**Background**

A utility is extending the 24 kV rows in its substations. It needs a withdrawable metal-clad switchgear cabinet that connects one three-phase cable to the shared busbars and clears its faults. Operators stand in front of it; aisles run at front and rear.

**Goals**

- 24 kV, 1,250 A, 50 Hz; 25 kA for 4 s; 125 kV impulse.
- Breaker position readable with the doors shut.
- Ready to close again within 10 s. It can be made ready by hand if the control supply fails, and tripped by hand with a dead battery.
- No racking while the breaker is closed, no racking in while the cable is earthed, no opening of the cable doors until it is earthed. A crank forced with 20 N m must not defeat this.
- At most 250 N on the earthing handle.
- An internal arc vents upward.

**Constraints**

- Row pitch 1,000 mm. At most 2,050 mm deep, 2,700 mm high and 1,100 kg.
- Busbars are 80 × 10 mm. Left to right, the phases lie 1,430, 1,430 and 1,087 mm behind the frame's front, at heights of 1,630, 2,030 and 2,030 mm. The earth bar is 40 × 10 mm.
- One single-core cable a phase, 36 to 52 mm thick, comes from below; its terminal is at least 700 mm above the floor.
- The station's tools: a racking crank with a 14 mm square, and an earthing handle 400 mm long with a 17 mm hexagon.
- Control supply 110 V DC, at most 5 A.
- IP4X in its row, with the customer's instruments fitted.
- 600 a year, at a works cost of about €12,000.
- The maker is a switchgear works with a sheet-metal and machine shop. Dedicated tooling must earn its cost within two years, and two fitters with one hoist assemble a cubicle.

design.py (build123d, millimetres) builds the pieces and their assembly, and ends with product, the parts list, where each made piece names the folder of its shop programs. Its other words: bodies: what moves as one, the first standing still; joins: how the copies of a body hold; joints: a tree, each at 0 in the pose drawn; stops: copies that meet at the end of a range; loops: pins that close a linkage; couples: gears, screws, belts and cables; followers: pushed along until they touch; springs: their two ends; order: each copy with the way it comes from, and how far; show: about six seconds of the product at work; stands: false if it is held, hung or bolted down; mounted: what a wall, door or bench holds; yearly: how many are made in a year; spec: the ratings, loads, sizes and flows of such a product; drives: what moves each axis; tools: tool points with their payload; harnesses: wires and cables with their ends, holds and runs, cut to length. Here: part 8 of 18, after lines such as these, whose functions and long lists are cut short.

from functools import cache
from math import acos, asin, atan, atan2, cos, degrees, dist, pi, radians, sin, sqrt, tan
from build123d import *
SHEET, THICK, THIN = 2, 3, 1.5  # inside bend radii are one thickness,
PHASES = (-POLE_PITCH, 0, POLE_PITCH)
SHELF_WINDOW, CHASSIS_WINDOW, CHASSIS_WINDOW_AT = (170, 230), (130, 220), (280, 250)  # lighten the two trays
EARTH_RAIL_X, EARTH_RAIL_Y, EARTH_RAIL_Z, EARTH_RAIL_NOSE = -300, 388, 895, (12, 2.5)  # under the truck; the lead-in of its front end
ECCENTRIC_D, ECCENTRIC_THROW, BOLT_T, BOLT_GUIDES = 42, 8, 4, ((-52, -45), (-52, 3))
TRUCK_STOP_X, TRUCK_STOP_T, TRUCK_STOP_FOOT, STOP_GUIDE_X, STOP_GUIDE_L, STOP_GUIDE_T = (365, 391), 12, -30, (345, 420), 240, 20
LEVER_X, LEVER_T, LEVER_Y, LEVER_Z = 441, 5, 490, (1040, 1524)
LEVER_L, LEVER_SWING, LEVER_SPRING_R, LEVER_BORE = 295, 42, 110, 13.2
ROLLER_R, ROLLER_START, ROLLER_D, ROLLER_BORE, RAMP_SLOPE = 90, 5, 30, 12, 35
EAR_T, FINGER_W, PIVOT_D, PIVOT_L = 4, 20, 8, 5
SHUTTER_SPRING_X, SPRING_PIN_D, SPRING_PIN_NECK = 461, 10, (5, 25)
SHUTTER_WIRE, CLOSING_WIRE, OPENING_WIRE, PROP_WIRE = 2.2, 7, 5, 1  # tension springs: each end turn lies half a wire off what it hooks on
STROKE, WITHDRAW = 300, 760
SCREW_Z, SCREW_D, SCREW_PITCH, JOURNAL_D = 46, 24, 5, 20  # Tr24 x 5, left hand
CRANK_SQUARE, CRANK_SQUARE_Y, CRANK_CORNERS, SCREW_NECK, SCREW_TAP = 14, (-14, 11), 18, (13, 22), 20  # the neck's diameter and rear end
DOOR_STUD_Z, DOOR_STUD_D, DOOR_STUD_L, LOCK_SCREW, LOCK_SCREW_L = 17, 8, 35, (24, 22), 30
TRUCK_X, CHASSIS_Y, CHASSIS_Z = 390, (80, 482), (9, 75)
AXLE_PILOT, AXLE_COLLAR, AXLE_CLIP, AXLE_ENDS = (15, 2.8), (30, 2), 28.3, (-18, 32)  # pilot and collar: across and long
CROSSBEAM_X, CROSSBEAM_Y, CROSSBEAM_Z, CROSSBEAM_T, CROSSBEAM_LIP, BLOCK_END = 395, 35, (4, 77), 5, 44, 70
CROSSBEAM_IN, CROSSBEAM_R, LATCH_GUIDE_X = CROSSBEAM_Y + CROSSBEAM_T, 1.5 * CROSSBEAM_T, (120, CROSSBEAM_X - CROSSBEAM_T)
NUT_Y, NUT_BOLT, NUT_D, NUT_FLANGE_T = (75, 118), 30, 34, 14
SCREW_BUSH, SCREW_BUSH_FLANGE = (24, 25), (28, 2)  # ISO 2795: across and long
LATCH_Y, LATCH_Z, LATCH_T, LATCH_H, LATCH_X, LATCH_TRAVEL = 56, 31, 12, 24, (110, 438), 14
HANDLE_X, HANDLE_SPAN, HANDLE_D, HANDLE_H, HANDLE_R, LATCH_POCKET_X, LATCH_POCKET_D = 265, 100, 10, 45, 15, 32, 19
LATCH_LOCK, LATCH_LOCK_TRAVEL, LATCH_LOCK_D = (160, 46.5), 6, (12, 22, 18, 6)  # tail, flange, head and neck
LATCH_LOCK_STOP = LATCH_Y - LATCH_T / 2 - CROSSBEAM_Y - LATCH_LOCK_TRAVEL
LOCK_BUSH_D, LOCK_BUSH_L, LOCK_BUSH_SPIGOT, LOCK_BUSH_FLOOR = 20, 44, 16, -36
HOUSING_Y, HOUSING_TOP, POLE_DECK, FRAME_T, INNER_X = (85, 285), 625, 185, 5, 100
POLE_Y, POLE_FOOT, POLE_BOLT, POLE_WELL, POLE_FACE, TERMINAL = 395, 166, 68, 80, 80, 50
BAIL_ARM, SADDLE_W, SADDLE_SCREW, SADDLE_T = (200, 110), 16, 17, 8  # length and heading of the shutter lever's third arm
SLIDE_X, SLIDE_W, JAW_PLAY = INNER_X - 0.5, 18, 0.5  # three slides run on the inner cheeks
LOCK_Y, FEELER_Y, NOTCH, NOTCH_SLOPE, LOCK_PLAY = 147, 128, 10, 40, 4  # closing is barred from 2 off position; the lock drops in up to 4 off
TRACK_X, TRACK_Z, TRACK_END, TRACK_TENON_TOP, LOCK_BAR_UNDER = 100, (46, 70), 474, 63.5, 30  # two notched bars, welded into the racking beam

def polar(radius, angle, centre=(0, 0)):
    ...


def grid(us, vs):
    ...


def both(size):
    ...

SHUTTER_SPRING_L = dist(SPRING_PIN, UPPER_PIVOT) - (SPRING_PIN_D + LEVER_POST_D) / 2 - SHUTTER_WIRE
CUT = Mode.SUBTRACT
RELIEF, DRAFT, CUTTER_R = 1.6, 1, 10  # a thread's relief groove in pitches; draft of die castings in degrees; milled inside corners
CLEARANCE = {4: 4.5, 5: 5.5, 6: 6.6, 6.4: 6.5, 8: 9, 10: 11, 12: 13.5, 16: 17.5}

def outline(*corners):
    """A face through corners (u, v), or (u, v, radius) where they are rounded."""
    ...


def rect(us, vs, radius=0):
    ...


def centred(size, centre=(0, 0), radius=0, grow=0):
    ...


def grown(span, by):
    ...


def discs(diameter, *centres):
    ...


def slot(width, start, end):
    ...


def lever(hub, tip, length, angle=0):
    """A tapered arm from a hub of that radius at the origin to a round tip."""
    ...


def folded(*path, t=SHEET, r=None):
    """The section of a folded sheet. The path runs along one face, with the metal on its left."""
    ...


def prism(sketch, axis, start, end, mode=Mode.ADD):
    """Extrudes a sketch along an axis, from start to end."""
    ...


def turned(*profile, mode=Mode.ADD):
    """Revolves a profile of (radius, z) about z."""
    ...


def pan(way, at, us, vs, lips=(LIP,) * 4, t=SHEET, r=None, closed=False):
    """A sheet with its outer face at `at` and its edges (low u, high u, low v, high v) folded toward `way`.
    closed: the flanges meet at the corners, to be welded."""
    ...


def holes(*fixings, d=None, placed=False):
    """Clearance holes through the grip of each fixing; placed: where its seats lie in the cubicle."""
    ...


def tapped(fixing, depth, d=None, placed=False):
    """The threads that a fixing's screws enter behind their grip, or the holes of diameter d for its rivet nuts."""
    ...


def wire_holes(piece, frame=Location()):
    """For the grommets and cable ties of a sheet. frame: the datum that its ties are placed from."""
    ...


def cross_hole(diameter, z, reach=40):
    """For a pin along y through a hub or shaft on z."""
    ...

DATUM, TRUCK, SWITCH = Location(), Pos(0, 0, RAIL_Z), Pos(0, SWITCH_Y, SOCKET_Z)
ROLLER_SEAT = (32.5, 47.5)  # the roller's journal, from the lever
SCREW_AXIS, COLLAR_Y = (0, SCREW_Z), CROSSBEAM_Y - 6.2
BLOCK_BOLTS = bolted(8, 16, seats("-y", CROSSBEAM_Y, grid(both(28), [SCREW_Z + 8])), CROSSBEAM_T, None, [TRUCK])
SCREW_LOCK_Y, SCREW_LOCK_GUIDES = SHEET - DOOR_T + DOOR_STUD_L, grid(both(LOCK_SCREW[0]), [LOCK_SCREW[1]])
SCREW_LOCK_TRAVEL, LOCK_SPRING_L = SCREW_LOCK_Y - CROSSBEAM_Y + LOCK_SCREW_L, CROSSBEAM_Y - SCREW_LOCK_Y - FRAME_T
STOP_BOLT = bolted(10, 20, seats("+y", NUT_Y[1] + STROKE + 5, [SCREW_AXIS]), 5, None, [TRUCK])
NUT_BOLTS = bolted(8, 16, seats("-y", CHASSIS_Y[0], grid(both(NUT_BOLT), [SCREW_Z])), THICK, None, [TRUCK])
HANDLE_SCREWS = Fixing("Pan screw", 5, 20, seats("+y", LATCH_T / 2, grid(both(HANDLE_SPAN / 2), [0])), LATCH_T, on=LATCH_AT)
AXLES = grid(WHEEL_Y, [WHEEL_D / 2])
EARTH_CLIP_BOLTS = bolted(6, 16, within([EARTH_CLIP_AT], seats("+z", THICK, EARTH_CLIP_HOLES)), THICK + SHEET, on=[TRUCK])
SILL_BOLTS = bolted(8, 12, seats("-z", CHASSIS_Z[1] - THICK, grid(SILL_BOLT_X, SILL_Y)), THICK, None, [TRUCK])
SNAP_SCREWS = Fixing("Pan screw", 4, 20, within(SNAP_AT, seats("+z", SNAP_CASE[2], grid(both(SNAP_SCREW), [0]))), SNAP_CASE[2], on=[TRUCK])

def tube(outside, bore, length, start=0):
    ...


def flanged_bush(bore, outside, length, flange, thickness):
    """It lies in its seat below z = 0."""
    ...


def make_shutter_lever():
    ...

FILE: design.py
def make_three_arm_lever():
    """The upper right shutter lever; its third arm works the plug latch."""
    faces, angle = both(LEVER_T / 2), -BAIL_ARM[1] - LEVER_SWING / 2
    with BuildPart() as arm:
        add(make_shutter_lever())
        prism(lever(20, 12, BAIL_ARM[0], angle) - discs(LEVER_BORE), "z", *faces)
        prism(discs(10, polar(BAIL_ARM[0], angle)), "z", *faces, CUT)
    return arm.part


def make_spring_pin():
    """Its spigot is plug-welded in the lever."""
    r, (start, end) = SPRING_PIN_D / 2, SPRING_PIN_NECK
    with BuildPart() as pin:
        turned((0, -LEVER_T), (4.9, -LEVER_T), (4.9, 0), (7, 0), (7, start), (r, start), (r, end), (7, end), (7, end + 3), (0, end + 3))
    return pin.part


def make_roller_pin():
    """Its spigot is plug-welded in the lever."""
    (shoulder, clip), journal = ROLLER_SEAT, ROLLER_BORE / 2 - 0.05
    with BuildPart() as pin:
        turned((0, -LEVER_T), (4.9, -LEVER_T), (4.9, 0), (9, 0), (9, shoulder), (journal, shoulder), (journal, clip + 2.5), (0, clip + 2.5))
        clip_groove(9, clip)
    return pin.part


def make_shutter_roller():
    return tube(ROLLER_D, ROLLER_BORE, ROLLER_SEAT[1] - ROLLER_SEAT[0] - 1)


def make_shutter_spring():
    """Tension spring, 125 coils, 303 free. Two lift the lower shutter shut; the upper one falls shut."""
    return tube(18, 18 - 2 * SHUTTER_WIRE, SHUTTER_SPRING_L)


# ================================================================ truck: racking beam and chassis
def make_racking_beam():
    """20 N m at the crank push on its middle with 5.4 kN, and bend it with 240 MPa."""
    (low, high), rear, web = CROSSBEAM_Z, CROSSBEAM_Y + CROSSBEAM_LIP, ("y", CROSSBEAM_Y, CROSSBEAM_IN, CUT)
    with BuildPart() as beam:
        prism(folded((rear, high), (CROSSBEAM_Y, high), (CROSSBEAM_Y, low), (rear, low), t=CROSSBEAM_T, r=CROSSBEAM_R), "x", *both(CROSSBEAM_X))
        prism(discs(JOURNAL_D + 1, SCREW_AXIS), *web)
        for side, leg in grid(both(1), grown((HANDLE_X, HANDLE_X), HANDLE_SPAN / 2)):  # these slots stop the handles
            prism(slot(HANDLE_D + 0.2, (side * leg, LATCH_Z), (side * (leg - LATCH_TRAVEL), LATCH_Z)), *web)
        prism(discs(6.2, *SCREW_LOCK_GUIDES), *web)
        holes(BLOCK_BOLTS)
        prism(discs(LOCK_BUSH_SPIGOT + 0.2, *grid(both(LATCH_LOCK[0]), LATCH_LOCK[1:])), *web)
        for x in both(TRACK_X - FRAME_T / 2):  # for the notched bars' tenons
            prism(rect(grown((x, x), FRAME_T / 2 + 0.1), grown((TRACK_Z[0], TRACK_TENON_TOP), 0.1)), *web)
    return beam.part


def make_latch_guide():
    """A rib welded into the racking beam; two guide each latch."""
    (low, high), rear, faces = grown(CROSSBEAM_Z, -CROSSBEAM_T - 0.1), CROSSBEAM_Y + CROSSBEAM_LIP - 1, both(CROSSBEAM_T / 2)
    with BuildPart() as rib:
        prism(outline((CROSSBEAM_IN, low, CROSSBEAM_R + 1), (rear, low), (rear, high), (CROSSBEAM_IN, high, CROSSBEAM_R + 1)), "x", *faces)
        prism(centred((LATCH_T + 0.5, LATCH_H), (LATCH_Y, LATCH_Z), grow=0.2), "x", *faces, CUT)
    return rib.part


def make_screw_block():
    """Its bronze bush bears the lead screw and its thrust; it seats both latch springs."""
    half = LATCH_POCKET_X + 8
    with BuildPart() as block:
        prism(rect(both(half), (16, 65)), "y", CROSSBEAM_IN, BLOCK_END - SCREW_BUSH_FLANGE[1])
        prism(discs(SCREW_BUSH[0], SCREW_AXIS), "y", CROSSBEAM_Y, BLOCK_END, CUT)
        for side in both(1):
            prism(discs(LATCH_POCKET_D, (LATCH_Y, LATCH_Z)), "x", side * LATCH_POCKET_X, side * half, CUT)
        tapped(BLOCK_BOLTS, 16)
        prism(discs(6, *SCREW_LOCK_GUIDES), "y", CROSSBEAM_Y, CROSSBEAM_Y + 16, CUT)
    return block.part


def make_screw_bush():
    return flanged_bush(JOURNAL_D, SCREW_BUSH[0], SCREW_BUSH[1] - SCREW_BUSH_FLANGE[1], *SCREW_BUSH_FLANGE)


def make_lead_screw():
    journal, thread, root, start, end = JOURNAL_D / 2 - 0.03, SCREW_D / 2, 9, NUT_Y[0] + RELIEF * SCREW_PITCH, NUT_Y[1] + STROKE
    neck, shoulder = SCREW_NECK[0] / 2, SCREW_NECK[1]
    with BuildPart() as screw:
        prism(discs(CRANK_CORNERS) & centred((CRANK_SQUARE, CRANK_SQUARE)), "z", *CRANK_SQUARE_Y)  # for the racking crank
        turned((0, CRANK_SQUARE_Y[1]), (neck, CRANK_SQUARE_Y[1]), (neck, shoulder), (journal, shoulder),
               (journal, BLOCK_END + 0.2), (16, BLOCK_END + 0.2), (16, NUT_Y[0]), (root, NUT_Y[0]),
               (root, start), (thread, start), (thread, end - 3), (root, end), (5, end), (5, end - SCREW_TAP), (0, end - SCREW_TAP))
        cross_hole(4, COLLAR_Y)
    return screw.part


def make_screw_collar():
    with BuildPart() as collar:
        add(tube(30, JOURNAL_D, 12, -6))
        cross_hole(4, 0)
    return collar.part


def make_screw_lock():
    """Its springs hold it over the lead screw's square. The shut door's stud pushes it back over the neck, and the screw can turn."""
    side, foot, top = LOCK_SCREW[0] + 11, DOOR_STUD_Z - 7, SCREW_Z + 18
    with BuildPart() as plate:
        prism(outline((-side, foot, 6), (side, foot, 6), (side, LOCK_SCREW[1] + 8, 10), (16, top, 6), (-16, top, 6), (-side, LOCK_SCREW[1] + 8, 10)),
              "y", 0, FRAME_T)
        prism(centred((CRANK_SQUARE, CRANK_SQUARE), SCREW_AXIS, 1, grow=0.3), "y", 0, FRAME_T, CUT)
        prism(discs(PIVOT_D + 0.3, *SCREW_LOCK_GUIDES), "y", 0, FRAME_T, CUT)
    return plate.part


def make_lock_spring():
    """Wire 0.9, 34 free."""
    return tube(11, 9.2, LOCK_SPRING_L)


def make_stop_washer():
    return tube(36, CLEARANCE[10], STOP_BOLT.grip)

def lead_nut_casting(bore, face_stock=0):
    """A barrel with a two-eared flange."""
    front, back = [y - CHASSIS_Y[0] - THICK for y in NUT_Y]
    with BuildPart() as nut:
        for angle in (0, 180):
            prism(lever(NUT_D / 2 + 3, 10, NUT_BOLT, angle), "z", 0, NUT_FLANGE_T)
        prism(discs(NUT_D), "z", front, back + face_stock)
        fillet(nut.edges().filter_by(GeomType.CIRCLE).filter_by_position(Axis.Z, NUT_FLANGE_T, NUT_FLANGE_T).sort_by(SortBy.LENGTH)[-1], 2)
        Hole(bore / 2)
    return nut.part


def make_lead_nut():
    blank = lead_nut_casting(SCREW_D)
    with BuildPart() as nut:
        add(blank)
        prism(discs(8, *grid(both(NUT_BOLT), [0])), "z", 0, NUT_FLANGE_T, CUT)
    return nut.part


def make_beam_latch():
    (heel, tip), half = [x - HANDLE_X for x in LATCH_X], LATCH_H / 2
    with BuildPart() as latch:
        prism(outline((heel, -half), (tip, -half, 4), (tip, half, 4), (heel, half), (heel, 4), (heel - 25, 4), (heel - 25, -4), (heel, -4)),
              "y", *both(LATCH_T / 2))
        holes(HANDLE_SCREWS)
        prism(discs(LATCH_LOCK_D[2] + 1, (LATCH_LOCK[0] - HANDLE_X, LATCH_LOCK[1] - LATCH_Z)), "y", *both(LATCH_T / 2), CUT)
    return latch.part


def make_latch_handle():
    half = HANDLE_SPAN / 2
    with BuildPart() as handle:
        with BuildLine(Plane.XZ) as bow:
            FilletPolyline((-half, 0), (-half, HANDLE_H), (half, HANDLE_H), (half, 0), radius=HANDLE_R)
        sweep(discs(HANDLE_D, (-half, 0)), bow.wire())
        prism(discs(5, *grid(both(half), [0])), "z", 0, 12, CUT)
    return handle.part


def make_latch_spring():
    """Wire 1.6, 95 free."""
    return tube(18, 14.8, LATCH_X[0] - LATCH_POCKET_X)


def make_latch_lock():
    """At test the chassis holds it pressed in. As the truck leaves, its head springs into the beam latch's notch, and the handle is fast."""
    tail, flange, head, neck = [d / 2 for d in LATCH_LOCK_D]
    start, stop, latch, tip = LOCK_BUSH_FLOOR + LOCK_SPRING_L, LATCH_LOCK_STOP, LATCH_LOCK_STOP + LATCH_LOCK_TRAVEL, CHASSIS_Y[0] - CROSSBEAM_Y
    with BuildPart() as plunger:
        turned((0, start), (tail - 0.05, start), (tail - 0.05, stop - THICK), (flange, stop - THICK), (flange, stop), (head, stop),
               (head, latch - 1), (neck, latch - 1), (neck, tip), (0, tip))
    return plunger.part


def make_lock_bush():
    bore, spigot, r = LATCH_LOCK_D[0] / 2, LOCK_BUSH_SPIGOT / 2, LOCK_BUSH_D / 2
    with BuildPart() as bush:
        turned((0, -LOCK_BUSH_L), (r, -LOCK_BUSH_L), (r, 0), (spigot, 0), (spigot, 2.5), (bore, 2.5), (bore, LOCK_BUSH_FLOOR), (0, LOCK_BUSH_FLOOR))
    return bush.part


def make_chassis():
    low, top = CHASSIS_Z
    with BuildPart() as chassis:
        pan("-z", top, both(TRUCK_X), CHASSIS_Y, (top - low,) * 4, THICK)
        prism(discs(AXLE_PILOT[0], *AXLES), "x", *both(TRUCK_X), CUT)
        prism(discs(NUT_D + 0.5, SCREW_AXIS), "y", CHASSIS_Y[0], CHASSIS_Y[0] + THICK, CUT)
        prism(rect((TRUCK_STOP_X[0] - 4, TRUCK_X), (0, low + 18), 3), "y", CHASSIS_Y[1] - THICK, CHASSIS_Y[1], CUT)  # passes the truck stop
        prism(discs(20, *grid(PHASES, [POLE_Y])), "z", top - THICK, top, CUT)  # under the drive rods' tips
        for x, y, under in zip(both(TRACK_X - FRAME_T / 2), (FEELER_Y, LOCK_Y), (TRACK_Z[0], LOCK_BAR_UNDER)):  # guide the notched bars and their slides
            prism(rect(grown((x, x), FRAME_T / 2 + 0.6), (CHASSIS_Y[0], CHASSIS_Y[0] + 3 * THICK)), "z", under - 0.3, top, CUT)
            prism(centred((BOLT_T, SLIDE_W), (x, y), grow=0.8), "z", top - THICK, top, CUT)
        prism(centred((34, 72), (EARTH_RAIL_X - 4, low), 3), "y", CHASSIS_Y[1] - THICK, CHASSIS_Y[1], CUT)  # passes the earth rail and its stay
        holes(NUT_BOLTS, SILL_BOLTS, EARTH_CLIP_BOLTS)
        for x in both(CHASSIS_WINDOW_AT[0]):
            prism(centred(CHASSIS_WINDOW, (x, CHASSIS_WINDOW_AT[1]), 25), "z", top - THICK, top, CUT)
        tapped(SNAP_SCREWS, THICK)
        wire_holes("Chassis", TRUCK)
    return chassis.part
